We need a low driverless robot that drives under a roll cage, lifts it on its deck and carries it across the building, with a screen that standing staff can use. The customer runs grocery depots. They will own the fleet and pay for every repair, and their fitters have hand tools and a bench press. Plan on 500 robots a year at a build cost under €9,000.

The cage base is 800 mm wide and 720 mm long, with 250 mm clear underneath and 700 mm between its castors. A full cage puts 300 kg on the deck, with its centre up to 800 mm above the floor and 100 mm ahead of the robot's middle. Its wheels must come at least 20 mm off the floor within 4 s, and stay up if the power fails. We want 1.2 m/s on the flat, short ramps up to 5 degrees (it has to hold there without power) and door sills up to 8 mm. Floors are indoor and dry. Empty, it has to turn round on the spot in a 1.2 m aisle. Keep it under 130 kg for the service van's lift, and under 1.5 m tall so that truck drivers see over it. A 120 N shove at the screen mustn't tip it. It has to pass ISO 3691-4, and people at either end must be able to stop it by hand. It charges itself at a dock, but one person must be able to swap a flat battery without tools.

We have our own machining, welding, sheet metal and paint. Outside we can call on moulders for plastic and rubber, foundries, a forge, extruders, gear cutters, a spring maker, electronics assemblers and the usual catalogue suppliers, so pick what suits.

**Design reasoning**

**1. What the cage and the floor ask**

I allow 115 kg for the robot, so 415 kg laden, or 4.07 kN.
- A 5 degree ramp pulls with 4.07 kN × sin 5° = 355 N. With about 80 N of rolling drag, each 165 mm wheel needs 435 × 0.0825 / 2 = 18 N·m.
- A stop at 1.5 m/s² takes 415 × 1.5 = 620 N of grip.
- The lift raises the cage and about 25 kg of deck and mast: 3.2 kN.

**2. Fit under the cage, turn in the aisle**

The deck top is at 225 mm, 25 under the cage. A 50 mm stroke takes it to 275, so the cage's wheels hang 25 mm clear. The body is 624 mm wide over its bumpers.

Two driven wheels sit near mid-length, with two castors ahead and two behind. The farthest corner sweeps 491 mm, so the robot turns in 0.98 m. A single steered drive wheel would need one motor less for traction, but it swings the tail out.

The screen's mast stands at the front of the deck and rises with it. Fixed to the chassis, it would need a hole through the deck with a gap round it. The robot backs under the cage, with 793 mm of deck behind the mast. The head leans back over 80 of that, so a tall 720 mm cage stands at least 7 mm over the deck's rear edge.

**3. Grip that grows with the load**

Springs that press the drive wheels down with the 1.1 kN needed laden would take nearly all of the empty robot's 1.13 kN off its castors. So each drive wheel shares a rocker with the front castor of its side. The pivot is 200 mm ahead of the axle, and, driving forward, the castor touches the floor 142 mm ahead of the pivot. The wheel takes 142/342 = 42% of the pivot's load, whatever that is. Rubber buffers end the swing at 3.5 degrees each way.

**4. Wheels that need no room inside**

Geared motors would lie across the bay that the lift needs. Hub motors leave it free and have no gears for the customer to replace.

| Axis | Needs | Has |
|---|---|---|
| Wheel, level, laden | 3.3 N·m | 12 rated |
| Wheel, 5° ramp | 18 N·m | 30 peak |
| Wheel brakes, 5° ramp | 355 N | 2 × 25 / 0.0825 = 606 N |
| Lift crank | 80 N·m | gearbox 160 |

A sealed 6204 and a 6203 carry each hub, either side of the tyre's middle.

A tyre bonded to the hub would take the hub shell with it when it wears out. So each tyre, 12.5 mm of rubber, is bonded to a 4 mm steel sleeve that is pressed onto the hub. An H7/s6 fit leaves at least 0.021 mm of interference at 0 °C. That presses with 1.05 MPa and holds about 130 N·m, against 55 from motor and brake together. A change takes the press about 20 kN at most. The brake comes off first, the hub stays shut, and a ring carries the sleeve's inner edge, which stands 3 mm proud of the shell.

**5. One motor lifts four corners**

A scissor with 330 mm arms and 100 mm closed height would need 3.2 / tan 17.6° = 10 kN. Four screw jacks need four screws and a drive between them. I use one crank, two cross shafts, four 65 mm arms and four links.
- The crank needs about 3.2 kN × 25 mm = 80 N·m. At both ends crank and rod line up, so a raised cage asks no torque. In between, the motor's brake must hold 80 / 320 = 0.25 N·m; its rating has still to be specified.
- The shaft's lever is 104 mm, longer than the arms, which cuts the rod's load to about 2.2 kN.
- That load acts 74 mm from the middle of the gearbox's output bearings: 163 N·m of the 235 they bear.
- A 3000 rpm servo through 320:1 makes the half turn in 3.2 s.
- Two 20 mm guide rods in ball bushes stop the deck from swaying.

Pins run in dry bushes, so the linkage needs no grease.

**6. A frame that 500 a year can pay for**

A cast base would need a 900 mm mould, and work on it whenever a bought unit changes. Laser-cut S355 plates with tenons locate themselves in the floor plate and are welded. Holes that must line up are reamed after welding.

**7. Deck, mast and mass**

The deck is 15 mm 6061 plate, with pockets 11 deep that save about 9 kg. A 6 mm steel carrier with two beams brings its load to the links. The mast is a 90 × 50 extrusion of 6063 with four screw ports. A 120 N push at the top puts 127 N·m on its foot. The two far M6 screws, 40 mm from the edge, take 1.6 kN each.

**8. Skin and stopping**

ABS covers are moulded, since they carry seats for lights, panel and buttons, and flanges. Two lidars look out from opposite corners in the gap under the deck. Switch strips lie behind the rubber bumpers. Stop buttons are on the mast, the front left corner and the tail. Motors brake first; the wheel brakes close afterwards, or act alone if the motors or the supply fail.

**9. Battery and cables**

The 48 V 15 Ah pack (5.2 kg) slides out of the right side behind its own door. Fingers in the door's pocket lift a sprung latch. Leads cross over the lift in an aluminium duct. Those for the mast go through an energy chain to a floating socket under the carrier, which takes the deck's plug as the deck is set down.

**Making**
- Frame, rockers, levers, rods, carrier: S355 plate, laser cut, then reamed or tapped.
- Sensor frames, posts, tray, brackets: S235 sheet, laser cut, most of them bent.
- Shafts, pins, axles, tyre sleeves, hub shells and covers: turned; pins and axles also ground.
- Deck: routed. Mast: extruded, sawn, milled, tapped.
- Covers, door, head: moulded ABS. Front panel and lights: moulded PC.
- Bumpers and tyres: moulded rubber, bonded on, the tyres to their sleeves.
- Bought: the hub motors' windings and magnet rings, brakes, gearbox, servo, castors, bearings, bushes, sensors, drivers, battery.

**Assembly**
1. Weld and coat the chassis; fit rear castors and electrics.
2. Fit gear motor and linkage.
3. Build hub motors on the rockers, then pin the rockers in.
4. Screw on the duct and tie in the harness.
5. Lower the carrier into its guides and pin the links.
6. Add sensor frames and covers.
7. Set down the wired deck with mast and head: ten screws.
8. Slide in the battery.

For service, the battery and the deck come off first, then the covers. For a wheel, the front sensor frame and the carrier come off too, and the rocker lifts out with it.

**Check**

| Target | Verdict |
|---|---|
| 300 kg cage, 250 × 700 mm opening | Opening met: 225 high, 624 wide. Strength under 300 kg isn't shown: the stresses in carrier, links and arms have to be worked out |
| Wheels 20 mm clear, 4 s | 25 mm nominal, 3.2 s; deck sag to be tested |
| Stays up without power | Met when raised, with crank and rod in line; part-way it depends on the brake's rating. It can't be lowered by hand, so a flat pack is swapped first |
| 1.2 m/s on the flat | Met: 139 rpm; the motors' 600 W at 12 N·m mean 50 rad/s, or 477 rpm |
| 5° ramp | Held 1.7 times over. Climbing exceeds the motors' rating, so heating is to be tested |
| 8 mm sill | Rolling: to be tested. From rest: missed, about 3.5 mm with a centred load, where the front castors ask 1.55 kN × tan 25° = 0.72 kN and peak thrust is 0.73. It must back off and take a run. Starting against 8 mm would, even with that load, take front castors of 2 × 8 / (1 − cos 25°) = 171 mm, too tall for this deck: would the customer accept the run-up, or lay wedges at the sills? |
| Turn in 1.2 m | Met with the present tail: 0.98 m |
| Under 130 kg | Met as drawn: about 118 kg. The new tail may add 12 at most, so its mass must be worked out too. The 3 over the allowance add 0.7% to the laden sums, which flips none |
| Under 1.5 m | Met: 1,334 mm raised |
| Screen for standing staff | Its middle is 1,174 mm up, leaning back 30°; reading and touch to be tested with staff |
| 120 N shove; load 800 high, 100 ahead | To be tested. The tail should lift at about 2.1 m/s²; stops on the flat reach 1.6. Down a ramp the motors' peak and the drag would come to (727 + 80) / 415 = 1.9, so the driver brakes with 24 N·m a wheel at most: (582 + 80) / 415 = 1.6 there too. Missed for a sideways shove with all goods in one half of the cage: 120 N × 1.33 m = 160 N·m, against 4.07 kN × 24 mm = 98. So the longer tail asked for below must also set its castors wider; how far has to be worked out |
| ISO 3691-4 | To be tested |
| Stop by hand at either end | Met without a cage. Missed with one on the deck: the tail's button is then 80 mm above the floor and under the cage's edge, where a hand could be crushed. So the tail must reach out past the cage and carry the button on top, sunk below the lidars' view; how far has to be worked out against the turn, and the reach tested. The model below doesn't have this tail yet. It holds up the release, and so do the tests of the limits on cornering and ramps |
| Dock charging | Contacts at the tail; docking to be tested |
| Battery without tools | Met with no cage on the deck; reaching past the castors of a raised cage is to be tested |
| Repairs with hand tools and a press | Possible for pins, bushes, bearings and tyres, but a wheel lies behind deck, covers and carrier; hours to be tested |
| €9,000 | Not costed yet: parts and hours must be added up before release. It is served by laser-cut plate, one lift motor and catalogue drives |

Weak spots:
- A full stop needs a friction of 620/1100 = 0.56 with a centred load, so wet floors need a lower speed. A tall cage stands further back: the laden centre is then about 328 mm ahead of the rear castors, the pivots 579. That leaves the wheels 142/342 × 4.07 × 328/579 = 0.96 kN and asks about 0.65. If tests on the depots' dry floors don't show that grip, such cages must travel slower.
- Down a full ramp the brakes alone leave 606 − 355 = 251 N. So on ramps, which its map marks, it descends at 0.6 m/s at most. The brakes then stop it in 0.6² × 415 / (2 × 251) = 0.30 m, against 0.44 from full speed on the flat; to be tested.
- A cage loaded to one side limits cornering speed, since it could tip over. With all goods in one half, the cage's centre lies 200 mm aside and that of the laden robot 200 × 300 / 415 = 145, about 620 high. A tall cage's middle stands 70 behind the robot's, where the wheels are closer together. With the goods spread along it, they support it out to about 169, so it tips at 9.81 × 24 / 620 = 0.38 m/s². The safety controller therefore holds speed times turning rate to 0.2 m/s², a radius of 7.2 m at full speed, and the rate to 0.5 rad/s. Together they ask 0.2 + 0.5² × 0.145 = 0.24; to be tested with such a load.
- Across a 5 degree ramp that centre would shift by 620 × tan 5° = 54 mm, more than the 24 it has. So the robot drives ramps straight and never turns on them.
- Hours per charge from 720 Wh are untested.

design.py (build123d, millimetres) builds the pieces and their assembly, and ends with product, the parts list, where each made piece names the folder of its shop programs. Its other words: bodies: what moves as one, the first standing still; joins: how the copies of a body hold; joints: a tree, each at 0 in the pose drawn; stops: copies that meet at the end of a range; loops: pins that close a linkage; couples: gears, screws, belts and cables; rolls: how it runs on the floor; springs: their two ends; cables: drawn only; order: each copy with the way it comes from, and how far; show: about six seconds of the product at work; along: threaded on before the wire is fixed; carries: the load of its use; yearly: how many are made in a year; spec: the ratings, loads, sizes and flows of such a product; drives: what moves each axis; tools: tool points with their payload; unit: two parts of one bought reducer or screw. Part 1 of 5:

FILE: design.py
"""Heavy-load transport robot with a lifting deck. x forward, y left, z up; the origin is on the floor between the drive wheels."""
import functools
import math

from build123d import *


# Body in plan: straight sides, bowed ends, round corners
HALF_WIDTH = 305
NOSE, TAIL = 455, 435
BOW = 900
NOSE_CORNER, TAIL_CORNER = 118, 125
FRONT, REAR = 1, -1
LEFT, RIGHT = 1, -1
SIDES = (RIGHT, LEFT)
SPLIT = 5  # half the gap between the front and the rear covers

# White covers
SKIRT_Z, SHOULDER_Z, TOP_Z = 24, 157, 172
SKIRT_FLARE = 1.2  # the wall leans in by twice this, its draft
SHOULDER_R = 6
TOP_INSET, FLANGE_INSET, SCREW_INSET = 35, 51, 44
COVER_WALL, WALL, THIN_WALL = 3.5, 3, 2.5
ROOT_R, KNEE_ROOT_R, RIB_ROOT_R = 1.5, 2, 0.6  # in the mouldings' inside corners: between walls, under the covers' shoulders, and at the roots of ribs and bosses
SEAM = 0.3
COVER_HOLE = 5  # leaves the covers 0.5 each way on their M4 screws
BOND = 0.1  # adhesive film
FLANGE_Z = TOP_Z - WALL - THIN_WALL
GATE_RELIEF = (14, 7, 0.8)  # the hollow in the flange under a top cover's gate mark: across, along, deep
GATE_NOTCH = (9, 0.4)  # across and deep
ARCH_R, ARCH_LAND_X = 97, 40  # the top covers end square beside the arch, short of a knife edge
BAND_Z = (129, 151)  # the lights and the top of the front panel
LIGHT_END_X = (321, 300)
PANEL_Z, PANEL_HALF, PANEL_KNEE, PANEL_TOP_HALF = 61, 175, 198, 206
PANEL_R, KNEE_R = 14, 10
BROW_Z, BROW_INSET, BROW_END_X, BROW_END_LEAN = (152, 163), 15, 431, 24  # the facet above the front panel
LIGHT_SLOT_Y, LIGHT_SLOT_H = (216, 288), 11
SCOOP_Z, SCOOP_DEPTH, SCOOP_BLEND, SCOOP_RIM = (48, 106, 120), 10, 10, 8
SCOOP_CENTRE, SCOOP_R, SCOOP_EDGE_Y = (292, 181, 0), 131, (190, 217)
CAMERA_Y, CAMERA_Z, CAMERA_WINDOW = 105, 140, (50, 13)
DISH, DISH_Z, DISH_DEPTH = (76, 58), 128, 1.6  # round each camera: widths at the top and the bottom
STOP_Y, STOP_Z, STOP_X, STOP_CUP, STOP_HOLE = 258, 80, 367, (52, 44), 22.3
STOP_THREAD, STOP_RISE, STOP_HEAD_D = 22, 36, 30
STOP_CUP_R = 3  # round the bezel's floor, outside; 1 inside
STOP_FLOOR, STOP_CONTACTS = 3, (38, 30, 47)  # with the bezel, the 5 mm that the switch can clamp; its contact block
BEZEL_GATE_Y = STOP_Y + 18  # the cover is open behind the bezel's gate mark
TAIL_STOP_X, TAIL_STOP_Y = 375, 212  # the rear corner's stop button, behind the axle and to the right; its head stays inside the bumper
TAIL_STOP_ROOM = 6  # its pocket is this much wider all round than the front one, so that fingers can twist the head
TAIL_GROOVE_Z, TAIL_GROOVE_X = (130, 148), -345
DOOR_X, DOOR_Z, DOOR_GRIP_Z, GRIP_DEPTH = (-314, -176), (49, 140), 101, 22
CHARGE_Z, CHARGE_WINDOW = 114, (102, 22)
BUTTON_Z, BUTTON_D, BUTTON_TURNS = 75, 19, (2, -2)  # power and reset, along the tail's bow
BUMPER_Z, BUMPER_T, BUMPER_SEAM_X = (22, 45), 6, 127
RIBBON_Z, RIBBON_T, RIBBON_LEAD_Y = 36, 1.5, 60  # switch strip behind the bumper

# Black top covers
COLLAR_Z, COLLAR_HALF = 205, 250
COLLAR_FRONT, COLLAR_REAR = 347, -332
COLLAR_NOTCH_W, COLLAR_NOTCH_Z = 148, 188
LIDARS = ((341, -220), (-320, 224))
LIDAR_D, LIDAR_TOP = 50, 206

# Deck, mast and head
DECK_Z, DECK_T, DECK_INSET = 210, 15, 12
DECK_TOP = DECK_Z + DECK_T
DECK_CHAMFERS = (0.5, 1)  # round its rim, below and above
STROKE = 50
MAST_X, MAST_DEEP, MAST_WIDE, MAST_R, MAST_WALL = 395, 50, 90, 16, 2.5
MAST_TOP, MAST_SEAT, MAST_PLAY = 1133, 1.5, 0.4  # its foot stands in a pocket of the deck
MAST_FOOT = DECK_TOP - MAST_SEAT
MAST_STOP_Z, MAST_STOP_D, MAST_STOP_RISE = 836, 16, 21
MAST_STOP_HOLE, MAST_STOP_KEY, MAST_HATCH = 16.2, (1.7, 9.8), 30  # keyed 16 mm cut-out of IEC 60947-5-1; the hole behind it, for the nut
HEAD_AT, HEAD_LEAN = (418.5, 0, 1173.5), 30
GLASS, GLASS_R, GLASS_T = (168, 244), 9, 2
# Head sections behind the glass: depth, half width, top, bottom, crown of top and bottom, corner radius
HEAD_FRONT_ROWS = ((0, 87, 125.5, -125.5, 0.5, 12), (-40, 89, 151, -145, 6, 18))
HEAD_REAR_ROWS = (HEAD_FRONT_ROWS[-1], (-50, 88.3, 150.4, -133, 5, 19), (-59, 85.5, 148, -121, 4, 20), (-67, 78, 140, -106, 3, 20))
HEAD_WINDOW, HEAD_WINDOW_DEPTH, HEAD_WINDOW_FLARE = (60, 12), -23, 16

# Drive wheels
WHEEL_D, TYRE_W, TYRE_R = 165, 50, 7
AXLE_Z = WHEEL_D / 2
TYRE_Y = 244  # inner face
RIM_D = 132
TYRE_SLEEVE_D = 140  # outside of the steel sleeve under the tyre
TYRE_SLEEVE_BORE, TYRE_SEAT_D = RIM_D + 0.02, RIM_D + 0.104  # the middles of H7 in the sleeve and of s6 on the hub
DOME_D, DOME_H = 100, 13
SPOKES, SPOKE_PITCH, SPOKE_GROOVE, SPOKE_SPAN = 6, 11, 3, (16, 41)
HUB_SCREW_R = 58

# Hub motor, along its axle from the rocker's outer face
HUB_Y = 192
TYRE_Z = (TYRE_Y - HUB_Y, TYRE_Y - HUB_Y + TYRE_W)
BRAKE_D, BRAKE_L, BRAKE_SCREW_R, BRAKE_DISC_Z = 138, 25, 38, (16, 21)
ROCKER_DISC_D = 96
BRAKE_LEAD = (-18, 108)  # its hole in the rocker
SLEEVE_D, SLEEVE_Z = 48, 11
SPLINE_MODULE, SPLINE_TEETH, SPLINE_PLAY, SPLINE_Z = 2, 42, 0.1, 15  # the steel hub on which the brake disc slides; with half of its teeth bearing they take 1.4 MPa
SPLINE_TIP, SPLINE_ROOT = SPLINE_MODULE * (SPLINE_TEETH + 2), SPLINE_MODULE * (SPLINE_TEETH - 2.5)
SPLINE_SCREW_R, SPLINE_SCREW_SINK = 35, 0.3  # six M4 clamp it to the shell, and hold 90 N m by friction
SHELL_D, SHELL_Z, SHELL_BACK, RECESS_D = 134, (26, 97), 6, 98
SEAL = (28, 40, 7)
INNER_BEARING, INNER_BEARING_Z = (20, 47, 14), 30  # 6204-2RS
OUTER_BEARING, OUTER_BEARING_Z = (17, 40, 12), 93  # 6203-2RS
SEAT_PRESS = 0.025  # the middle of a P7 seat, for C3 bearings: the outer rings turn, and the aluminium grows when warm
AXLE_FIT, FLOAT = 0.01, 0.3  # the large bearing is tight on the axle (k6) and clamped; the small one slides (g6) and floats
STATOR_D, MAGNET_RING_D, STACK_Z, END_TURNS = 96, 108, (45, 87), 4
STATOR_BORE, STATOR_HUB_Z = 25, (62, 90)
STATOR_SEAT = STATOR_BORE + 0.042  # the middle of s6, in the stator's H7 bore: this fit carries the motor's torque
AXLE_COLLAR_D, AXLE_FLATS, AXLE_END, AXLE_BORE, AXLE_SLOT_W, AXLE_SLOT_Z = 27, 17, -24, 9, 8, (45, 61)
SPIGOT_Z, O_RING, O_RING_Z = 92, (105.5, 1.5), 94.5
SPOKE_FLOOR, HUB_THREAD, AXLE_FLAT_END = 108.5, 11, 1
POTTING_L, HUB_LEADS = 12, ((-1.5, 5.5), (2.9, 2.6))  # place and diameter of the two cables in the axle
ENCODER_RING, ENCODER_Z = (58, 78), (32, 35)  # 0.6 from the face of the encoder chip
POLE_PAIRS, POLE_PAIR_L = 54, 4  # the chip divides each into 160: 8640 counts a turn, 0.06 mm of travel a count
BEARING_BOSS_D = ENCODER_RING[0] - 0.06  # it centres the encoder ring
HALL_Z, HALL_R, HALL_SWEEP, HALL_SCREW_R, HALL_SCREW_ANGLES = 38.3, (31, 47), 170, 43, (-72, 72)
HALL_LEADS = (41, 36)  # radius and angle at which the leads of the stator's Hall latches land
HALL_CABLE_R = 33.5  # the cores of the axle's signal cable are soldered in here, inside the windings; its keyed plug is at the driver

# Chassis
FLOOR_Z, FLOOR_T = 26, 6
FLOOR_TOP = FLOOR_Z + FLOOR_T
THIN, TRAY_T, SHEET, PLATE, THICK, BLOCK = 2, 3, 4, 6, 12, 20  # stock thicknesses
TENON_H, TENON_PLAY = 5, 0.3  # what stands on the floor plate is located by tenons in its slots
RAIL_TENONS, WALL_TENONS, LONG_TENON, SHORT_TENON = (-150, 140), (-30, 30), 30, 16
LEAD_IN = 0.5  # at the mouths of reamed and bored holes
EDGE_BREAK = 0.3  # milled on the square edges that a hand can reach
RAIL_Y, RAIL_TOP, RAIL_X = 160, 158, (-392, 290)
RAIL_HUMP = ((-95, RAIL_TOP), (-130, 196), (-285, 196), (-322, 166))  # it bridges the battery's window
PIN_WINDOW_D = 28
RAIL_WINDOW_R, RAIL_WINDOWS = 12, (((48, 168), (52, 136)), ((186, 268), (114, 140)))  # to save weight: from and to along x, and up
WALL_X = (284, -178, -294)  # rear faces of the three cross walls
WALL_WINDOW_Y, WALL_WINDOW_Z, WALL_WINDOW = 78, 110, (56, 60)
WALL_SLOT_Y, WALL_SLOT = 133, (94, 26)  # to save weight
WINDOW_R, TRIM_T, TRIM_LIP = 10, 1.2, 3
WHEEL_WELL, WHEEL_WELL_R = 88, 50
POST_W, POST_FLANGE = 30, 26
FRAME_Z = FLANGE_Z - SHEET  # underside of the sensor frames
FRAME_EDGE_Y, FRAME_INNER_Y, FRAME_END_X = 267, 222, 92
# Posts: the screw's place, and the way from it to the upright web
POSTS = {FRONT: ((135, -235, 270), (135, 235, 90), (390, -84, 0), (390, 84, 0)), REAR: ((-160, -235, 270), (-160, 235, 90), (-305, -233, 180), (-255, 234, 90), (-378, 0, 180))}
POST_REACH = 16  # from the screw to the web's back
CHARGE_SCREW_Y, CONTACT_Y, CONTACT = 8, 32, (32, 14, 4)
CHARGE_BAR_X = (-430, -416)

# Suspension and castors
# The chassis stands on the two pivots and the rear castors; the tail stays down under a push of 150 N at the head.
PIVOT = (200, 70)
PIVOT_D, PIVOT_BOSS_D, PIVOT_BOSS_Y = 20, 36, (168, 232)
PIVOT_HEAD, PIVOT_GROOVE, CENTRE_HOLE = (28, 4), (19, 1.3), 3.5
LUG_Y, LUG_R, LUG_HEEL = 236, 18, 46
ROCKER_Y = HUB_Y - THICK
ROCKER_SWING = 3.5  # the foot of a 5 degree ramp asks 3.3; the bumper would ground at 4.8
BUFFER_X, BUFFER_Y, BUFFER_D, BUFFER_H, BUFFER_GAP = -110, 186, 20, 20, 19
TAIL_Z, TAIL_H = FLOOR_TOP + BUFFER_H + BUFFER_GAP, 20
BUFFER_BLOCK_Z, BUFFER_BLOCK_L, BUFFER_BLOCK_W, BUFFER_SCREW_X = TAIL_Z + TAIL_H + BUFFER_GAP + BUFFER_H, 34, 44, 14
BUFFER_SCREW_Z = BUFFER_BLOCK_Z + BLOCK / 2
CASTOR_D, CASTOR_W, CASTOR_H, CASTOR_TRAIL, CASTOR_PLATE, CASTOR_HOLES, CASTOR_PLATE_T = 75, 52, 100, 20, 84, 66, 4
CASTOR_ROOM, PAD_T = 65, 8
CASTOR_SWAY = 3  # the floor's front slots reach this much further back, since those castors swing with their rockers
CASTORS = ((362, -165), (362, 165), (-359, -120), (-359, 120))

# Lift
SHAFT_X, SHAFT_Z, SHAFT_D, JOURNAL_D = (240, -90), 85, 25, 20
THROW = STROKE / 2
ARM_L = 65
ARM_REACH = math.sqrt(ARM_L**2 - THROW**2)
ARM_SWING = 2 * math.degrees(math.asin(THROW / ARM_L))
LEVER_L = 104  # longer than the arms, so that the crank rod carries only two thirds of the load
CRANK_THROW, LEVER_REACH = (size * LEVER_L / ARM_L for size in (THROW, ARM_REACH))
LINK_L, ROD_L, EYE_R = 110, 130, 15
TIE_L = SHAFT_X[0] - SHAFT_X[1]
PIN_D, PIN_HEAD, PIN_GROOVE, PIN_L = 16, (22, 3), (15.2, 1.1), 31
PIN_BUSH, SHAFT_BUSH = (16, 18, 12, 24, 1), (20, 23, 21.5, 30, 1.5)  # bore, outside, length, flange, flange thickness
KEEPER, KEEPER_NOTCH, KEEPER_OFF = 5, 10, 5.5  # a screw head stands in a notch of each slide-in pin, this far outside its bore, and keeps it from turning
PLAY, PRESS, RUN = 0.4, 0.03, 0.04  # along a shaft; tight on a diameter; loose on a diameter
SHIM, PIN_SHIM = (20, 28, 2), (16, 22, 2)  # DIN 988, chosen at assembly to leave PLAY: two rolled plates may each be 0.9 over size (EN 10029), and are coated
PIN_KEEPER, PIVOT_KEEPER = PIN_D / 2 + KEEPER_OFF, PIVOT_D / 2 + KEEPER_OFF
BLOCK_Y = RAIL_Y - BLOCK
ARM_Y = BLOCK_Y - SHAFT_BUSH[4] - SHIM[2] - PLAY - THICK  # inner faces
BLOCK_HALF, BLOCK_SCREW_X, BLOCK_SCREW_Z = 24, 14, 50
CRANK_X = SHAFT_X[0] - math.hypot(ROD_L, LEVER_REACH)
ROD_SLOPE = math.degrees(math.atan2(LEVER_REACH, ROD_L))
ROD_WAY = Vector(1, 0, 0).rotate(Axis.Y, -ROD_SLOPE)
CRANK_PIN = Vector(CRANK_X, 0, SHAFT_Z) - ROD_WAY * CRANK_THROW
LEVER_PIN = CRANK_PIN + ROD_WAY * ROD_L
CRANK_Y, CRANK_T, CRANK_R, CRANK_RECESS = -86, 18, 36, 2.5  # CRANK_Y: its outer face
M6_SINK = (11, 6.5)  # counterbores in the crank, and in the motor plate that it sweeps over
REDUCER_Y, REDUCER_SIDE, REDUCER_L, REDUCER_PILOT, REDUCER_PCD = -54, 90, 112, 80, 100
OUTPUT_D, OUTPUT_PCD, OUTPUT_THREAD, DOWEL, DOWEL_SEAT = 63, 50, 13, (6, 16), 6  # output flange ISO 9409-1-50-7-M6
DOWEL_HEAD, DOWEL_LAND, DOWEL_OUT, DOWEL_FIT = 5.5, 2, 5, 0.01  # its shank (m6) is pressed into the crank until its diamond head (g6) stands 5 out
OUTPUT_Z = CRANK_Y + CRANK_T - CRANK_RECESS - REDUCER_Y
REDUCER_RATIO = 320
MOTOR_SIDE, MOTOR_L, MOTOR_PILOT, MOTOR_PCD, MOTOR_SHAFT = 60, 100, 50, 70, (14, 28)  # 60 mm servo flange
MOTOR_FLANGE_T = 7
CLAMP_D, CLAMP_AT = 36, (11.5, -5, REDUCER_L - 13)  # the gearbox's clamping hub and its screw
MOTOR_PLATE_HALF, MOTOR_PLATE_SCREWS = 60, (-50, -25, 25, 50)
SPRING_PIN, SPRING_PIN_X, SPRING_PIN_SEAT = (5, 14), 37.5, 9  # ISO 8752; two take the crank rod's thrust into the floor
GUIDE_X, GUIDE_D, GUIDE_L = (318, -144), 20, 134
ROD_SOCKET, ROD_SOCKET_PCD = (30, 34, 48, 8), 38  # outside, length, flange, flange thickness; a stop bends each rod with 29 N m, and the flange would gape at 150
ROD_SOCKET_BORE, ROD_SOCKET_HOLE = GUIDE_D - 0.035, 6.2  # a press fit, 20 S7 on h6 shafting; the carrier's holes let each rod be set 0.6 each way to its bush
ROD_SOCKET_FLOOR, ROD_SCREW_SINK, GUIDE_THREAD = 5, 0.3, 15  # the rod is pressed down to this floor, and an M6 keeps it there
GUIDE_BUSH, GUIDE_PCD, GUIDE_SHELF_W = (32, 42, 54, 8), 43, 64  # LMF20UU: outside, length, flange, flange thickness
GUIDE_REACH, GUIDE_SINK = 28, 5.1  # from the cross wall; the counterbores in the flange
LIMIT_Z, LIMIT_GAP = (74, 116), 1  # the front guide rod's end passes them 4 mm from each end of the stroke
CARRIER_Z = DECK_Z - PLATE
CARRIER_X, CARRIER_HALF, CARRIER_WING, BEAM_H = (-320, 341), 150, (202, 228), 28
CARRIER_BAR_X, CARRIER_WINDOW_W = (-40, -10), (180, 228)  # the narrow window lies between two of the deck's screws
MAST_PLATE_X, MAST_PLATE_HALF = (344, 422), 70
LINK_FOOT_Z = SHAFT_Z - THROW
LINK_TOP_Z = LINK_FOOT_Z + LINK_L
RIB_PITCH, RIB_W, POCKET_DEPTH, POCKET_R = (122, 105), (18, 12), 11, 11  # the wide ribs run across, and take the screws
SIDE_POCKET_W, END_POCKET_L = 62, 74
DECK_SCREWS = [(x * RIB_PITCH[0], side * y * RIB_PITCH[1]) for side in SIDES for x, y in ((-2.5, 1), (-1.5, 2), (-0.5, 1), (1.5, 2), (2.5, 1))]
ACCESSORY_HOLES = [(x * RIB_PITCH[0], side * 70) for side in SIDES for x in (-1.5, 0.5)]
MAST_PORTS = [(x, y) for x in (-15, 15) for y in (-34, 34)]
MAST_CABLE_X, MAST_CABLE_HOLE, CHANNEL_W, CHANNEL_DEPTH = 402, 26, 20, 10
DECK_PINS, DECK_PIN, DECK_PIN_SEAT = ((305, 50), (-305, 50)), (8, 30), 10  # dowels under the deck; they are 7 deep in the carrier before the plug reaches it
DECK_PIN_HOLE, DECK_PIN_SLOT, DECK_PIN_MOUTH = 8.2, (14, 8.4), 10  # the front one enters a hole, the rear one a slot
CONNECTOR_AT, CONNECTOR, CONNECTOR_WINDOW = (313, -63), (20, 36, 16), (24, 52)  # the socket's body, and the carrier's window above it
PLUG_NOSE, PLUG_SCREW_Y, SOCKET_EAR_Y = (12, 26, 7), 19, 31
FLOAT_SHOULDER, FLOAT_HEAD, FLOAT_THREAD = (4, 3.2), (10, 2), 5  # both blind-mate sockets hang on shoulder screws
FLOAT_HOLE, FLOAT_EAR_T, FUNNEL = 6.4, 3, 1.2  # they float 1.2 each way, and funnel and nose together catch 3
DECK_SINK = 1  # of the screw heads

# Head
HEAD_BACK = HEAD_REAR_ROWS[-1][0]
PANEL_SIZE, PANEL_T = (149, 224), 5  # 10.1 inch display behind the glass
HEAD_BOSS_Z, TAPPING_PILOT = -18, 2.3
HEAD_SCREWS = [(x, y) for x in (-56, 56) for y in (-118, 118)]
HEAD_CAMERA_SCREWS = [(x, -118) for x in (-38, 38)]
MAST_OPENING = (-116, -11)
BRACKET_W, BRACKET_TOP = 84, 84
BRACKET_SCREWS = [(x, y) for x in (-22, 22) for y in (16, 74)]
HEAD_BOARD, HEAD_BOARD_Y, HEAD_BOARD_HOLES = (100, 66), 45, (70, 40)
SPEAKER_D, SPEAKER_Y = 40, 110
ANTENNA_X, ANTENNA_Y = 58, 60
RELEASE_AT = (61, 5)  # the brake release button, under the fingers of whoever holds the head to move the robot

# Electrics
BOARD_T, SPACER_H = 1.6, 5
TRAY_X, TRAY_W, TRAY_Y, TRAY_WALL, TRAY_RIM = -233, 110, (-246, 58), 22, 24
BATTERY_W, BATTERY_Y, BATTERY_Z, BATTERY_NOSE = 103, (-272, 62), (54, 132), 3
SOCKET, SOCKET_Z, SOCKET_SCREW_X = (44, 20), 104, 30
SOCKET_NOSE = (36, 12)  # the pack's sprung contacts wipe its top and its underside
SOCKET_BLADES, SOCKET_GAP, SOCKET_BACK = 9, 3, 7  # the blades' depth in the pack; the socket's body and blades stay this far from it, so that only the buffers stop it
PACK_BUFFER_X, PACK_BUFFER_Z, PACK_BUFFER_H = 32, 66, 10  # the pack, shoved home at 0.5 m/s, presses them in by 1.5 with 0.9 kN
PACK_STOP_Y, PACK_STOP_SEAM_Z = BATTERY_Y[1] + PACK_BUFFER_H, 76  # its face; it is welded to the floor, and this high to both cross walls
LATCH_Y, LATCH_W, LATCH_Z, LATCH_TRAVEL, LATCH_PLAY = -280, 96, (56, 118), 5.5, 0.4  # its outer face; the foot of its web and the underside of its finger flange
LATCH_TONGUE, LATCH_REACH = (30, 49.6), 18
LATCH_SPRING_Y, LATCH_SPRING_D, LATCH_SPRING_WIRE, LATCH_SPRING_COILS, LATCH_SPRING_L, LATCH_SPRING_FREE = -289, 6, 0.6, 8, 15, 20  # 4.5 to 9.5 N
DOOR_BRACKET_Y, DOOR_BRACKET_TOP, DOOR_EAR_END, SPRING_TAB_W = LATCH_Y + THIN + LATCH_PLAY, 130, -250, 16
DOOR_BOSS_D, DOOR_BOSSES = 6, [(x, z) for x in (-40, 40) for z in (72, 108)]
DOOR_RIB_X, DOOR_RIB_T = 13, 1.6  # two ribs back the latch down to its foot, so that it is guided over 60 and pushed only 6 below
PACK_SCREWS, PACK_SLOT = [(-260, z) for z in (70, 116)], 7.5  # door and latch can be set 1.5 each way on the pack
CATCH_Y, CATCH_Z = (-299, -283.5, LATCH_Y - 1.5), (48, BATTERY_Z[0] - 0.4)  # its ramp of 20 degrees lifts the latch as the pack goes in, up to a friction of 0.6
WHEEL_DRIVER_AT, WHEEL_DRIVER = (-33, 0), (96, 150, 31)
LIFT_DRIVER_AT, LIFT_DRIVER = (183, 8), (75, 118, 34)
COMPUTER_AT, COMPUTER = (382, 0), (90, 104, 45)
CONVERTERS_AT, CONVERTER = ((-232, 196), (-232, 276)), (44, 74, 24)
CONTACTORS_AT, CONTACTOR = ((-258, 122), (-140, 72)), (38, 40, 52)
RESISTOR_AT, RESISTOR = (-104, 72), (20, 30, 20)
SAFETY_AT, SAFETY = (85, -135), (42, 110, 70)
FUSE_AT, FUSE = (-205, 122), (34, 46, 24)
EAR, EAR_T = 10, 2
SHELF_Y, SHELF_L, SHELF_Z = -34, 168, 144  # between the cross walls, above the battery
POWER_BOARD, POWER_BOARD_SCREWS = (76, 160), [(x, y) for x in (-33, 33) for y in (-75, 0, 75)]
PLUG_ROW = 26
PLUGS = {**{name: (PLUG_ROW, y) for name, y in (("computer", 63), ("head", 48), ("left light", 35), ("right light", 26), ("drivers", -16), ("safety", -36))},
         **{name: (-PLUG_ROW, y) for name, y in (("12 V", 57), ("24 V", 34), ("battery", 15), ("charger", -16), ("power button", -36))}}
LIGHT_BOARD, LIGHT_BOARD_HOLES, LIGHT_LEAD_X = (74, 20), 44, 33
LIGHT_TAB_AT, LIGHT_TAB_W = (373, 236), 60
CAMERA_TAB_X, CAMERA_TAB_W, TAB_Z = 406, 270, 130
CAMERA, CAMERA_SCREW_Y = (21, 58, 18), 20
CAMERA_PLUG_WINDOW, USB_C = (20, 12), (8.4, 2.6, 6.2)  # the tab lets a USB-C plug's body (12.35 x 6.5) through; the camera's receptacle
LIDAR_BASE, LIDAR_SCREW_R, LIDAR_SCREW_ANGLES = (70, 13), 30, (105, 225, 345)

# Cable ways
DUCT_X, DUCT_Y, DUCT_W, DUCT_H = (-186, 296), 65, 62, 18  # it lies on two cross walls, and carries the harness over the lift
BRIDGE_X, BRIDGE_W, BRIDGE_Y, BRIDGE_FOOT = 64, 68, -111, 108  # its branch over the crank, bent down to the safety controller's terminals
DUCT_TIES, DUCT_TIE_SPAN, BRIDGE_TIES, BRIDGE_TIE_SPAN = (-112, -82, 27, 125, 185, 235), 42, (-85, -10), 56
TIE_BAND, TIE_SLOT = (4.8, 1.2), (6, 3)
DUCT_SCREW_Y, DUCT_THREAD = [DUCT_Y + side * DUCT_TIE_SPAN / 2 for side in SIDES], 11
LOWER_Z, UPPER_Z, UNDER_Z = RAIL_TOP + 5, RAIL_TOP + 11, RAIL_TOP - 3.5  # two layers of leads in the duct; the drives' leads are tied under it
TERMINAL_Y = SAFETY_AT[1] + 15
CLIP_Y, CLIP_Z, CLIP_D, CLIP_REACH = 34, (96, 134), 7, 10  # they hold the limit sensors' leads to the front cross wall
CHAIN_X, CHAIN_Y, CHAIN_LOW = 322, (50, CONNECTOR_AT[1]), 46  # the energy chain to the mast's socket: its fixed and its moving leg, and the foot of its loop
CHAIN, CHAIN_BORE, CHAIN_END_L, CHAIN_SCREW_Y = (22, 15), (17, 10), 24, 12
CHAIN_TAB = (36, 64)

X, Y, Z = Vector(1, 0, 0), Vector(0, 1, 0), Vector(0, 0, 1)
BASE, TOP = (Align.CENTER, Align.CENTER, Align.MIN), (Align.CENTER, Align.CENTER, Align.MAX)
CLEAR = {3: 3.4, 4: 4.5, 5: 5.5, 6: 6.6, 8: 9, 10: 11}  # clearance holes
DIAGONALS = (45, 135, 225, 315)
FLAT_HEAD = 2.24  # ISO 10642 head over thread


# ---------------------------------------------------------------- shapes that many pieces use
def circle_points(radius, angles):
    return [(radius * math.cos(math.radians(a)), radius * math.sin(math.radians(a))) for a in angles]


def square_points(along, across):
    return [(x * along / 2, y * across / 2) for x in (-1, 1) for y in (-1, 1)]


def turned(*points):
    """A solid of revolution about z through (diameter, z) points."""
    with BuildPart() as solid:
        with BuildSketch(Plane.XZ):
            Polygon(*[(d / 2, z) for d, z in points], align=None)
        revolve()
    return solid.part


def ring(bore, outside, low, high):
    return turned((bore, low), (outside, low), (outside, high), (bore, high))


def lobe(start, start_r, end, end_r):
    """Two circles and the tangents between them."""
    a, b = Vector(start), Vector(end)
    way, turn = (b - a).normalized(), math.degrees(math.acos((start_r - end_r) / (b - a).length))
    left, right = way.rotate(Axis.Z, turn), way.rotate(Axis.Z, -turn)
    with BuildSketch() as outline:
        with BuildLine():
            ThreePointArc(a + left * start_r, a - way * start_r, a + right * start_r)
            Line(a + right * start_r, b + right * end_r)
            ThreePointArc(b + right * end_r, b + way * end_r, b + left * end_r)
            Line(b + left * end_r, a + left * start_r)
        make_face()
    return outline.sketch


def mouths(solid, d):
    """The rims of the holes of a diameter."""
    return [edge for edge in solid.edges().filter_by(GeomType.CIRCLE) if abs(2 * edge.radius - d) < 0.001]


def edges_on(solid, *bodies):
    """The edges that lie in the surfaces of all these bodies."""
    return solid.edges().filter_by(lambda edge: all(body.shell().distance_to(edge @ 0.5) < 0.01 for body in bodies))


def tenons(length, foot, *places):
    """Under the edge at which a plate stands on the floor."""
    with BuildSketch() as outline:
        with Locations(*[(x, foot) for x in places]):
            Rectangle(length, TENON_H, align=(Align.CENTER, Align.MAX))
    return outline.sketch


def bent_section(points, thickness):
    """Sheet bent along a middle line, with an inside radius of one thickness."""
    points = [Vector(p) for p in points]
    normals = [(b - a).normalized().rotate(Axis.Z, 90) for a, b in zip(points, points[1:])]
    mitres = [normals[0], *((m + n) / (1 + m.dot(n)) for m, n in zip(normals, normals[1:])), normals[-1]]
    left, right = ([p + m * (side * thickness / 2) for p, m in zip(points, mitres)] for side in (1, -1))
    with BuildSketch() as section:
        Polygon(*[(p.X, p.Y) for p in right + left[::-1]], align=None)
        for k in range(1, len(points) - 1):
            inner, outer = (left[k], right[k]) if normals[k - 1].cross(normals[k]).Z > 0 else (right[k], left[k])
            for corner, radius in ((inner, thickness), (outer, 2 * thickness)):
                fillet(section.vertices().sort_by_distance(corner)[0], radius)
    return section.sketch


# ---------------------------------------------------------------- the skin
def corner_centre(tip, corner):
    return Vector(tip - BOW + math.sqrt((BOW - corner)**2 - (HALF_WIDTH - corner)**2), HALF_WIDTH - corner)


def plan(end, inset=0.0):
    """Half of the body from above, set in by inset."""
    tip, corner = (NOSE, NOSE_CORNER) if end == FRONT else (TAIL, TAIL_CORNER)
    turn, centre = math.asin((HALF_WIDTH - corner) / (BOW - corner)), corner_centre(tip, corner)
    rim = [centre + Vector(math.cos(a), math.sin(a)) * (corner - inset) for a in (turn, turn / 2 + math.pi / 4, math.pi / 2)]
    left, right = ([(end * p.X, side * p.Y) for p in rim] for side in (LEFT, RIGHT))
    with BuildSketch() as outline:
        with BuildLine():
            ThreePointArc(right[0], (end * (tip - inset), 0), left[0])
            ThreePointArc(*left)
            Polyline(left[2], (0, left[2][1]), (0, right[2][1]), right[2])
            ThreePointArc(*right[::-1])
        make_face()
    face = outline.face()
    return face if face.normal_at().Z > 0 else -face


def lean(z):
    """How far the white wall stands in at the height z."""
    return SKIRT_FLARE * (2 * (z - SKIRT_Z) / (SHOULDER_Z - SKIRT_Z) - 1)


def hull(end, *levels):
    """A solid through plans, each given as (z, inset)."""
    with BuildPart() as solid:
        loft([Pos(0, 0, z) * plan(end, inset) for z, inset in levels], ruled=True)
    return solid.part


@functools.cache
def wall_body(end, depth, low=SKIRT_Z - 10, high=TOP_Z + 10):
    """All that lies more than depth behind the upright white wall."""
    return hull(end, (low, lean(low) + depth), (high, lean(high) + depth))


@functools.cache
def skin(end, depth=0.0):
    """The body with its bevelled shoulder; with a depth, the room that far inside it."""
    slope = math.atan2(TOP_Z - SHOULDER_Z, TOP_INSET - SKIRT_FLARE)
    knee, top = SHOULDER_Z - depth * math.tan(math.pi / 4 - slope / 2), TOP_Z - depth * (TOP_Z - FLANGE_Z) / COVER_WALL
    low = SKIRT_Z - 10 * bool(depth)
    with BuildPart() as solid:
        add(hull(end, (low, lean(low) + depth), (knee, lean(knee) + depth), (top, lean(knee) + depth + (top - knee) / math.tan(slope))))
        fillet([e for e in solid.edges() if abs(e.center().Z - knee) < 0.01 and abs(e.center().X) > 1], SHOULDER_R - depth)
    return solid.part


def arch():
    with BuildPart() as room:
        with BuildSketch(Plane.XZ):
            with Locations((0, AXLE_Z)):
                Circle(ARCH_R)
        extrude(amount=2 * HALF_WIDTH, both=True)
        Box(4 * ARCH_R, 2 * (TYRE_Y - 6), 4 * TOP_Z, mode=Mode.SUBTRACT)
        Box(2 * SPLIT, 4 * HALF_WIDTH, 4 * TOP_Z)
    return room.part


def cover_screws(end):
    """Where the covers are screwed to the sensor frames."""
    tip = NOSE if end == FRONT else TAIL
    across = BOW - SCREW_INSET
    return [(end * x, side * y) for side in (LEFT, RIGHT) for x, y in ((105, HALF_WIDTH - SCREW_INSET), (265, HALF_WIDTH - SCREW_INSET), (tip - BOW + math.sqrt(across**2 - 150**2), 150))]


def band_room(grow=0.0, rise=0.0):
    """The seat of the front panel and the two lights."""
    with BuildPart() as room:
        with BuildSketch(Plane.YZ.offset(LIGHT_END_X[1] - 30)) as front:
            half = [(PANEL_HALF, PANEL_Z), (PANEL_KNEE, BAND_Z[0]), (HALF_WIDTH + 20, BAND_Z[0]), (HALF_WIDTH + 20, BAND_Z[1] + rise)]
            Polygon(*half, *[(-y, z) for y, z in half[::-1]], align=None)
            for level, radius in ((PANEL_Z, PANEL_R), (BAND_Z[0], KNEE_R)):
                fillet([v for v in front.vertices() if abs(v.Y - level) < 0.01 and abs(v.X) < HALF_WIDTH], radius)
            if grow:
                offset(amount=grow)
        extrude(amount=250)
        with BuildSketch(Plane.XZ):
            Polygon((0, 0), (LIGHT_END_X[0] - grow, 0), (LIGHT_END_X[0] - grow, BAND_Z[0] - grow), (LIGHT_END_X[1] - grow, BAND_Z[1] - grow), (LIGHT_END_X[1] - grow, 200), (0, 200), align=None)
        extrude(amount=2 * HALF_WIDTH, both=True, mode=Mode.SUBTRACT)
    return room.part


CORNER_CENTRE = corner_centre(NOSE, NOSE_CORNER)
LIGHT_GATE_Y = CORNER_CENTRE.Y + (NOSE_CORNER - WALL) * math.sin(math.radians(45))  # a light is gated on its upper edge, half way round the corner


def gate_notches():
    """In the rim of that seat: room for the gate marks under the panel and on top of the lights."""
    with BuildPart() as room:
        with BuildSketch(Plane.YZ.offset(LIGHT_END_X[0])):
            with Locations((0, PANEL_Z), *[(side * LIGHT_GATE_Y, BAND_Z[1]) for side in SIDES]):
                Rectangle(GATE_NOTCH[0], 2 * GATE_NOTCH[1])
        extrude(amount=NOSE - LIGHT_END_X[0] + 10)
    return room.part


def panel_wedge(grow):
    """Between the two slanted joints of the front panel and the lights."""
    slant = (PANEL_TOP_HALF - PANEL_KNEE) / (BAND_Z[1] - BAND_Z[0])
    half = [(PANEL_KNEE + grow, 0), (PANEL_KNEE + grow, BAND_Z[0]), (PANEL_KNEE + grow + slant * (TOP_Z - BAND_Z[0]), TOP_Z)]
    with BuildPart() as wedge:
        with BuildSketch(Plane.YZ):
            Polygon(*half, *[(-y, z) for y, z in half[::-1]], align=None)
        extrude(amount=NOSE + 20)
    return wedge.part


@functools.cache
def scoops(depth=0.0):
    """The two hollows under the lights, deepest at the top and toward the front panel."""
    low, deep, high = SCOOP_Z
    floor = SCOOP_R - depth
    with BuildPart() as ring:
        with BuildSketch(Plane.XZ):
            Polygon((floor + SCOOP_DEPTH + 2, low), (floor + 25, low), (floor + 25, high + depth / 2), (floor + SCOOP_DEPTH + 2, high + depth / 2), (floor, deep + depth / 2), align=None)
        revolve(revolution_arc=80)
    with BuildPart() as room:
        with BuildSketch(Plane.YZ.offset(NOSE - 15 - depth / 2)):
            Polygon((SCOOP_EDGE_Y[0] - depth, low - 5), (400, low - 5), (400, high + 5), (SCOOP_EDGE_Y[1] - depth, high + 5), align=None)
        extrude(amount=160, dir=(-1, 0.55, 0))
        add(Pos(SCOOP_CENTRE) * ring.part, mode=Mode.INTERSECT)
        corner = room.vertices().sort_by_distance((SCOOP_CENTRE[0] + floor, SCOOP_EDGE_Y[1], deep))[0]
        fillet([edge for edge in room.edges() if edge.distance_to(corner) < 0.01], SCOOP_BLEND + depth)
        mirror(about=Plane.XZ)
    return room.part


@functools.cache
def scooped_skin(depth=0.0):
    """The front skin with the scoops, whose rims blend into it on the outside."""
    with BuildPart() as solid:
        add(skin(FRONT, depth))
        add(scoops(depth), mode=Mode.SUBTRACT)
        if not depth:
            fillet([edge for edge in solid.edges(Select.LAST) if skin(FRONT).shell().distance_to(edge @ 0.5) < 0.01 and scoops().distance_to(edge @ 0.5) < 0.01], SCOOP_RIM)
    return solid.part


def brow(depth=0.0):
    """The facet that takes the edge off the shoulder above the front panel, and runs out toward the lights."""
    low, high = BROW_Z
    run = (BROW_INSET - lean(low)) / (high - low)
    inset = lambda z: lean(low) + run * (z - low) + depth * math.hypot(1, run)
    with BuildPart() as room:
        with BuildSketch(Plane((BROW_END_X, 0, low), Y, X.rotate(Axis.Y, -BROW_END_LEAN)).offset(-depth)):
            Rectangle(2 * HALF_WIDTH, 70)
        extrude(amount=40)
        add(hull(FRONT, *[(z, inset(z)) for z in (low - 50, low + 50)]), mode=Mode.SUBTRACT)
    return room.part


def stop_cup(grow, floor, y=STOP_Y):
    """The drafted oval pocket of a corner stop button."""
    with BuildPart() as cup:
        for rise, draft in ((0, -0.5), (70, 0.7)):
            with BuildSketch(Plane.YZ.offset(floor + rise)):
                with Locations((y + (STOP_CUP[0] - STOP_CUP[1]) / 2, STOP_Z)):
                    SlotOverall(*(size + 2 * (grow + draft) for size in STOP_CUP))
        loft(ruled=True)
        fillet(cup.faces().sort_by(Axis.X)[0].edges(), STOP_CUP_R + grow)
    return cup.part


def lead_notch(end):
    """The way of the switch strip's lead through the skirt."""
    with BuildPart() as room:
        with BuildSketch(Plane.YZ):
            with Locations((RIBBON_LEAD_Y, RIBBON_Z + 2)):
                Trapezoid(7, RIBBON_Z - SKIRT_Z + 4, 87, align=(Align.CENTER, Align.MAX))
        extrude(amount=end * (NOSE + 10))
    return room.part


def white_shell(end, outer, room):
    """A cover between its outer body and its room, with the flange that the black top cover lies on."""
    lidar, (across, along, deep) = LIDARS[end == REAR], GATE_RELIEF
    with BuildPart() as cover:
        add(outer)
        add(room, mode=Mode.SUBTRACT)
        add(hull(end, (TOP_Z - WALL, TOP_INSET + 0.6), (TOP_Z + 1, TOP_INSET + 0.5)), mode=Mode.SUBTRACT)
        add(hull(end, (FLANGE_Z - 1, FLANGE_INSET), (TOP_Z, FLANGE_INSET)), mode=Mode.SUBTRACT)
        add(arch(), mode=Mode.SUBTRACT)
        with Locations((*lidar, TOP_Z - THIN_WALL)):
            Cylinder(LIDAR_D / 2 + 0.5, 3 * THIN_WALL, mode=Mode.SUBTRACT)
        with Locations((lidar[0] - end * LIDAR_D / 2, lidar[1], TOP_Z - THIN_WALL)):
            Box(LIDAR_D, LIDAR_D + 1, 3 * THIN_WALL, mode=Mode.SUBTRACT)
        with Locations(*[(x, y, FLANGE_Z) for x, y in cover_screws(end)]):
            Cylinder(COVER_HOLE / 2, 3 * THIN_WALL, mode=Mode.SUBTRACT)
        add(lead_notch(end), mode=Mode.SUBTRACT)
        with BuildSketch(Plane.XY.offset(TOP_Z - WALL)):
            with Locations((end * ((NOSE if end == FRONT else TAIL) - TOP_INSET - 0.7 - along / 2), 0)):
                RectangleRounded(along, across, 1)
        extrude(amount=-deep, mode=Mode.SUBTRACT)
    return cover.part


def knee_edges(solid, body):
    """Where a face of this body meets the underside of the shoulder."""
    return edges_on(solid, body).filter_by(lambda edge: edge.bounding_box().min.Z > BAND_Z[1] and abs(edge.center().X) > SPLIT)


@functools.cache
def front_body(depth=0.0):
    """The front half with its seat, scoops and button pocket, depth under the surface."""
    behind, cup = wall_body(FRONT, WALL + BOND + depth * 0.8), stop_cup(SEAM + 0.85 * depth, STOP_X - 2 - STOP_FLOOR * depth / COVER_WALL)
    with BuildPart() as seat:
        add(band_room(depth * 0.8, 30 * bool(depth)))
        if not depth:
            add(gate_notches())
        add(behind, mode=Mode.SUBTRACT)
    with BuildPart() as solid:
        add(scooped_skin(depth))
        add(seat.part, mode=Mode.SUBTRACT)
        add(brow(depth), mode=Mode.SUBTRACT)
        if depth:
            fillet(knee_edges(solid, behind) + knee_edges(solid, brow(depth)), KNEE_ROOT_R)
        add(cup, mode=Mode.SUBTRACT)
        if depth:
            fillet(edges_on(solid, cup, scooped_skin(depth)), ROOT_R)
    return solid.part


def make_front_cover():
    with BuildPart() as cover:
        add(white_shell(FRONT, front_body(), front_body(COVER_WALL)))
        with BuildSketch(Plane.YZ.offset(LIGHT_END_X[0] + 20)):
            with Locations((CAMERA_Y, CAMERA_Z), (-CAMERA_Y, CAMERA_Z)):
                RectangleRounded(CAMERA_WINDOW[0] + 1, CAMERA_WINDOW[1] + 1, 3)
            with Locations(*[(side * sum(LIGHT_SLOT_Y) / 2, sum(BAND_Z) / 2) for side in (LEFT, RIGHT)]):
                SlotOverall(LIGHT_SLOT_Y[1] - LIGHT_SLOT_Y[0], LIGHT_SLOT_H)
            with Locations((STOP_Y, STOP_Z)):
                Circle(STOP_HOLE / 2)
            with Locations((BEZEL_GATE_Y, STOP_Z)):
                Circle(5 / 2)
        extrude(amount=150, mode=Mode.SUBTRACT)
    return cover.part


def door_room(grow=0.0):
    with BuildPart() as room:
        with BuildSketch(Plane.XZ.offset(HALF_WIDTH - 25)):
            with Locations((sum(DOOR_X) / 2, sum(DOOR_Z) / 2)):
                RectangleRounded(DOOR_X[1] - DOOR_X[0] + 2 * grow, DOOR_Z[1] - DOOR_Z[0] + 2 * grow, 5 + grow)
        extrude(amount=50)
    return room.part


@functools.cache
def rear_body(depth=0.0):
    """The rear half with the groove under its shoulder and the stop button's pocket, depth under the surface."""
    low, high = TAIL_GROOVE_Z[0] - depth * 0.8, TAIL_GROOVE_Z[1] + 20 * bool(depth)
    behind = wall_body(REAR, THIN_WALL + depth * 0.8)
    cup = Rot(0, 0, 180) * stop_cup(TAIL_STOP_ROOM + 0.85 * depth, TAIL_STOP_X - STOP_FLOOR * depth / COVER_WALL, TAIL_STOP_Y)
    with BuildPart() as groove:
        with Locations((TAIL_GROOVE_X + depth, 0, low)):
            Box(150, 3 * HALF_WIDTH, high - low, align=(Align.MAX, Align.CENTER, Align.MIN))
        add(behind, mode=Mode.SUBTRACT)
    with BuildPart() as solid:
        add(skin(REAR, depth))
        add(groove.part, mode=Mode.SUBTRACT)
        if depth:
            fillet(knee_edges(solid, behind), KNEE_ROOT_R)
        add(cup, mode=Mode.SUBTRACT)
        fillet(edges_on(solid, cup, skin(REAR, depth)), ROOT_R if depth else ROOT_R + WALL)
    return solid.part


def make_rear_cover():
    with BuildPart() as cover:
        add(white_shell(REAR, rear_body(), rear_body(COVER_WALL)))
        add(door_room(), mode=Mode.SUBTRACT)
        with BuildSketch(Plane.YZ.offset(-TAIL - 10)):  # charging window and buttons
            with Locations((0, CHARGE_Z)):
                RectangleRounded(*CHARGE_WINDOW, 0.5)
            with Locations(*[((COVER_WALL / 2 - BOW) * math.sin(math.radians(turn)), BUTTON_Z) for turn in BUTTON_TURNS]):
                Circle(BUTTON_D / 2 + 0.2)
        extrude(amount=30, mode=Mode.SUBTRACT)
        with Locations(CORNER_STOPS[1]):
            Hole(STOP_HOLE / 2, 2 * STOP_FLOOR)
    return cover.part


def camera_dish(side):
    """The hollow round a camera, open at the panel's top edge."""
    turn = math.degrees(math.asin(CAMERA_Y / BOW))
    face = Plane(Vector(NOSE - BOW, 0, DISH_Z) + X.rotate(Axis.Z, side * turn) * (BOW - lean(CAMERA_Z)), Y.rotate(Axis.Z, side * turn), X.rotate(Axis.Z, side * turn))
    (top, bottom), high = DISH, 2 * (BAND_Z[1] - DISH_Z)
    with BuildPart() as room:
        for depth, grow in ((DISH_DEPTH, 0), (-DISH_DEPTH, 5)):
            with BuildSketch(face.offset(-depth)) as outline:
                half = [(bottom / 2 + grow, -grow), (top - bottom / 2 + grow, high)]
                Polygon(*half, *[(-y, z) for y, z in half[::-1]], align=None)
                fillet(outline.vertices().group_by(Axis.Y)[0], 8 + grow)
        loft(ruled=True)
    return room.part

def make_front_panel():
    with BuildPart() as panel:
        add(band_room(-SEAM))
        add(panel_wedge(-SEAM / 2), mode=Mode.INTERSECT)
        add(wall_body(FRONT, 0), mode=Mode.INTERSECT)
        add(wall_body(FRONT, WALL), mode=Mode.SUBTRACT)
        add([camera_dish(side) for side in SIDES], mode=Mode.SUBTRACT)
        with BuildSketch(Plane.YZ.offset(NOSE - 50)):
            with Locations((CAMERA_Y, CAMERA_Z), (-CAMERA_Y, CAMERA_Z)):
                RectangleRounded(*CAMERA_WINDOW, 3)
        extrude(amount=60, mode=Mode.SUBTRACT)
    return panel.part


@functools.cache
def make_left_light():
    with BuildPart() as light:
        add(band_room(-SEAM))
        split(bisect_by=Plane.XZ, keep=Keep.BOTTOM)
        add(panel_wedge(SEAM / 2), mode=Mode.SUBTRACT)
        add(wall_body(FRONT, 0), mode=Mode.INTERSECT)
        add(wall_body(FRONT, WALL), mode=Mode.SUBTRACT)
    return light.part


def make_right_light():
    with BuildPart() as light:
        mirror(make_left_light(), about=Plane.XZ)
    return light.part


def make_stop_bezel():
    with BuildPart() as bezel:
        add(stop_cup(0, STOP_X - 2))
        add(scooped_skin(), mode=Mode.INTERSECT)
        add(stop_cup(-2, STOP_X), mode=Mode.SUBTRACT)
        with Locations(Location((STOP_X, STOP_Y, STOP_Z), (0, 90, 0))):
            Hole(STOP_HOLE / 2)
    return bezel.part


def bumper(end):
    low, high = BUMPER_Z
    with BuildPart() as strip:
        add(hull(end, (low, 2.5 - BUMPER_T + lean(low)), (low + 3, -BUMPER_T + lean(low)), (high - 7, -BUMPER_T + lean(high - 7)), (high - 2.5, 1.3 - BUMPER_T + lean(high)), (high, 4 - BUMPER_T + lean(high))))
        add(wall_body(end, -BOND), mode=Mode.SUBTRACT)
        add(wall_body(end, -BOND - RIBBON_T, high=RIBBON_Z), mode=Mode.SUBTRACT)
        add(arch(), mode=Mode.SUBTRACT)
        with Locations(*[(end * BUMPER_SEAM_X, side * (HALF_WIDTH + BUMPER_T + 1), 0) for side in (LEFT, RIGHT)]):
            Box(2, 3, 4 * high, mode=Mode.SUBTRACT)
    return strip.part


def make_front_bumper():
    return bumper(FRONT)


def make_rear_bumper():
    return bumper(REAR)


def collar_plan(end, inset):
    """The collar from above: one corner is bevelled, the other steps round the lidar."""
    tip, step_x, step_y = (COLLAR_FRONT, 286, 174) if end == FRONT else (-COLLAR_REAR, 264, 178)
    corners = [(-20, -COLLAR_HALF), (step_x, -COLLAR_HALF), (step_x, -step_y), (tip, -step_y), (tip, COLLAR_HALF - 58), (tip - 56, COLLAR_HALF), (-20, COLLAR_HALF)]
    with BuildSketch() as outline:
        Polygon(*[(end * x, end * y) for x, y in corners], align=None)
        fillet([v for v in outline.vertices() if end * v.X > 0], 26)
        if inset:
            offset(amount=-inset, kind=Kind.INTERSECTION)
    return outline.face()


def collar_body(end, depth, low, high):
    draft = (high - low) * math.tan(math.radians(1))
    with BuildPart() as solid:
        loft([Pos(0, 0, low) * collar_plan(end, depth), Pos(0, 0, high) * collar_plan(end, depth + draft)], ruled=True)
    return solid.part


def collar_notch():
    """Room for the mast plate."""
    with BuildPart() as room:
        with BuildSketch(Plane.YZ.offset(COLLAR_FRONT)):
            with Locations((0, COLLAR_NOTCH_Z)):
                Trapezoid(COLLAR_NOTCH_W, 30, 93, align=(Align.CENTER, Align.MIN))
        extrude(amount=10, both=True)
    return room.part


def top_cover(end):
    low = TOP_Z - WALL
    with BuildPart() as cover:
        add(hull(end, (low, TOP_INSET + 0.6 + SEAM), (TOP_Z, TOP_INSET + 0.7 + SEAM)))
        Box(2 * ARCH_LAND_X, 2 * HALF_WIDTH, 4 * TOP_Z, mode=Mode.SUBTRACT)
        add(collar_body(end, 0, low, COLLAR_Z))
        add(collar_body(end, WALL, low - 1, COLLAR_Z + 1), mode=Mode.SUBTRACT)
        add(arch(), mode=Mode.SUBTRACT)
        split(bisect_by=Plane.YZ, keep=Keep.TOP if end == FRONT else Keep.BOTTOM)
        fillet(edges_on(cover, collar_body(end, 0, low, COLLAR_Z)).filter_by_position(Axis.Z, TOP_Z - 0.01, TOP_Z + 0.01), ROOT_R)
        with Locations(LIDARS[end == REAR]):
            Hole(LIDAR_D / 2 + 0.5, 2 * TOP_Z)
        with Locations(*cover_screws(end)):
            Hole(COVER_HOLE / 2, 2 * TOP_Z)
        if end == FRONT:
            add(collar_notch(), mode=Mode.SUBTRACT)
    return cover.part


def make_front_top_cover():
    return top_cover(FRONT)


def make_rear_top_cover():
    return top_cover(REAR)


def deck_plan(inset):
    with BuildSketch() as outline:
        add([plan(end, DECK_INSET + inset) for end in (FRONT, REAR)])
    return outline.face()


def head_section(depth, half, top, bottom, crown, corner, inset=0.0):
    """The head across, at a depth behind the glass: straight sides, crowned top and bottom."""
    with BuildSketch() as outline:
        with BuildLine():
            ThreePointArc((half, top - crown), (0, top), (-half, top - crown))
            Line((-half, top - crown), (-half, bottom + crown))
            ThreePointArc((-half, bottom + crown), (0, bottom), (half, bottom + crown))
            Line((half, bottom + crown), (half, top - crown))
        make_face()
        fillet(outline.vertices(), corner)
        if inset:
            offset(amount=-inset)
    return Pos(0, 0, depth) * outline.face()


def head_body(rows, ruled):
    with BuildPart() as solid:
        loft([head_section(*row) for row in rows], ruled=ruled)
    return solid.part


def door_grip(grow):
    """The finger pocket, drafted all round, with round corners."""
    mouth, floor = -HALF_WIDTH - 2, -HALF_WIDTH + GRIP_DEPTH + grow
    with BuildPart() as room:
        for y, low, draft in ((mouth, DOOR_GRIP_Z - 34 - 3 * grow, 0.4), (floor, DOOR_GRIP_Z - 14 - grow / 2, 0)):
            with BuildSketch(Plane.XZ.offset(-y)):
                with Locations((sum(DOOR_X) / 2, low)):
                    Rectangle(DOOR_X[1] - DOOR_X[0] - 28 + 2 * (grow + draft), DOOR_GRIP_Z + grow + draft - low, align=(Align.CENTER, Align.MIN))
        loft(ruled=True)
        fillet(room.edges().filter_by(lambda edge: edge.center().Y > mouth + 1 and edge.center().Z < DOOR_GRIP_Z - 1), ROOT_R + grow)
    return room.part


GRIP_TOP = Plane((0, -HALF_WIDTH, DOOR_GRIP_Z - 0.5), z_dir=Vector(0, 0, 1).rotate(Axis.X, -3))


def make_battery_door():
    """The white face of the battery. Its pocket is open at the top, so that fingers hook behind the face and press the latch up; four bosses and two ribs guide the latch, and the bosses take the bracket."""
    with BuildPart() as bosses:
        with Locations(*[Location((TRAY_X + x, DOOR_BRACKET_Y, z), (90, 0, 0)) for x, z in DOOR_BOSSES]):
            Cone(DOOR_BOSS_D / 2, DOOR_BOSS_D / 2 + 0.3, 30, align=BASE)
            Cone(TAPPING_PILOT / 2 + 0.08, TAPPING_PILOT / 2 - 0.2, 30, align=BASE, mode=Mode.SUBTRACT)
    with BuildPart() as rib:
        for y, draft in ((GRIP_DEPTH + THIN_WALL - HALF_WIDTH, 0), (-HALF_WIDTH, 0.25)):
            with BuildSketch(Plane.XZ.offset(-y)):
                with Locations((TRAY_X, LATCH_Z[0] - draft)):
                    Rectangle(DOOR_RIB_T + 2 * draft, DOOR_GRIP_Z - 10 - LATCH_Z[0], align=(Align.CENTER, Align.MIN))
        loft(ruled=True)
    with BuildPart() as backing:
        add(door_grip(THIN_WALL))
        split(bisect_by=GRIP_TOP, keep=Keep.BOTTOM)
        add(wall_body(REAR, 1), mode=Mode.INTERSECT)
    with BuildPart() as guides:
        with GridLocations(2 * DOOR_RIB_X, 0, 2, 1):
            add(rib.part)
        add(bosses.part)
        add(wall_body(REAR, 1), mode=Mode.INTERSECT)
    with BuildPart() as door:
        add(door_room(-2 * SEAM))
        add(wall_body(REAR, 0), mode=Mode.INTERSECT)
        add(wall_body(REAR, WALL), mode=Mode.SUBTRACT)
        add(backing.part)
        fillet(edges_on(door, wall_body(REAR, WALL), backing.part).filter_by_position(Axis.Z, DOOR_Z[0], DOOR_GRIP_Z - 1), ROOT_R)
        add(guides.part)
        fillet(edges_on(door, wall_body(REAR, WALL)).filter_by(lambda edge: edge.is_closed and edge.length > math.pi * DOOR_BOSS_D), RIB_ROOT_R)
        add(door_grip(0), mode=Mode.SUBTRACT)
    return door.part


def make_battery_latch():
    """A slider behind the door. Its tongue stands behind the catch until the fingers press its flange up."""
    (foot, flange), (tongue, tip), web = LATCH_Z, LATCH_TONGUE, LATCH_Y + THIN / 2
    with BuildPart() as latch:
        with BuildSketch(Plane.YZ):
            add(bent_section([(web, foot), (web, flange + THIN / 2), (LATCH_Y - LATCH_REACH, flange + THIN / 2)], THIN))
        extrude(amount=LATCH_W / 2, both=True)
        with Locations((0, web, tip)):
            Box(tongue, THIN, foot - tip, align=BASE)
        with BuildSketch(Plane.XZ.offset(-web)):
            with Locations(*[(x, z - LATCH_TRAVEL / 2) for x, z in DOOR_BOSSES]):
                SlotOverall(DOOR_BOSS_D + 0.1 + LATCH_TRAVEL, DOOR_BOSS_D + 0.6, rotation=90)
        extrude(amount=THIN, both=True, mode=Mode.SUBTRACT)
        with Locations((0, LATCH_SPRING_Y, flange + THIN)):
            Hole(3 / 2, THIN)
    return latch.part


SPRING_TAB_Z = LATCH_Z[1] + THIN + LATCH_SPRING_L


def make_door_bracket():
    """A steel U between the door and the pack's sides, with a tab over the latch's spring."""
    half, web, tab = (BATTERY_W + THIN) / 2, DOOR_BRACKET_Y + THIN / 2, SPRING_TAB_Z + THIN / 2
    with BuildPart() as bracket:
        with BuildSketch(Plane.XY.offset(LATCH_Z[0])):
            add(bent_section([(-half, DOOR_EAR_END), (-half, web), (half, web), (half, DOOR_EAR_END)], THIN))
        extrude(amount=DOOR_BRACKET_TOP - LATCH_Z[0])
        with BuildSketch(Plane.YZ):
            add(bent_section([(web, DOOR_BRACKET_TOP - 5), (web, tab), (LATCH_SPRING_Y - 6, tab)], THIN))
        extrude(amount=SPRING_TAB_W / 2, both=True)
        with Locations(*[Location((x, web, z), (90, 0, 0)) for x, z in DOOR_BOSSES]):
            Hole(3.2 / 2, THIN)
        with BuildSketch(Plane.YZ):
            with Locations(*PACK_SCREWS):
                SlotOverall(PACK_SLOT, CLEAR[4])
        extrude(amount=BATTERY_W, both=True, mode=Mode.SUBTRACT)
        with Locations((0, LATCH_SPRING_Y, tab)):
            Hole(3 / 2, THIN)
    return bracket.part


def make_latch_spring():
    return ring(LATCH_SPRING_D - 2 * LATCH_SPRING_WIRE, LATCH_SPRING_D, 0, LATCH_SPRING_L)


def head_room(front, wall):
    """The inside of the front or the rear head shell."""
    if front:
        (_, *face), (seam, *rim) = HEAD_FRONT_ROWS
        between = lambda depth: (depth, *(a + (b - a) * depth / seam for a, b in zip(face, rim)), wall * 1.1)
        return head_body([between(-GLASS_T - BOND - wall), between(seam - 1)], True)
    rim, *rest, back = HEAD_REAR_ROWS
    return head_body([(rim[0] + 1, rim[1], rim[2], rim[3] - 1.2, *rim[4:], wall * 1.1), *[(z, half, top, bottom + wall / 2, crown, corner, wall * 1.1) for z, half, top, bottom, crown, corner in rest], (back[0] + wall, back[1], back[2], back[3] - 1, *back[4:], 0.3)], False)
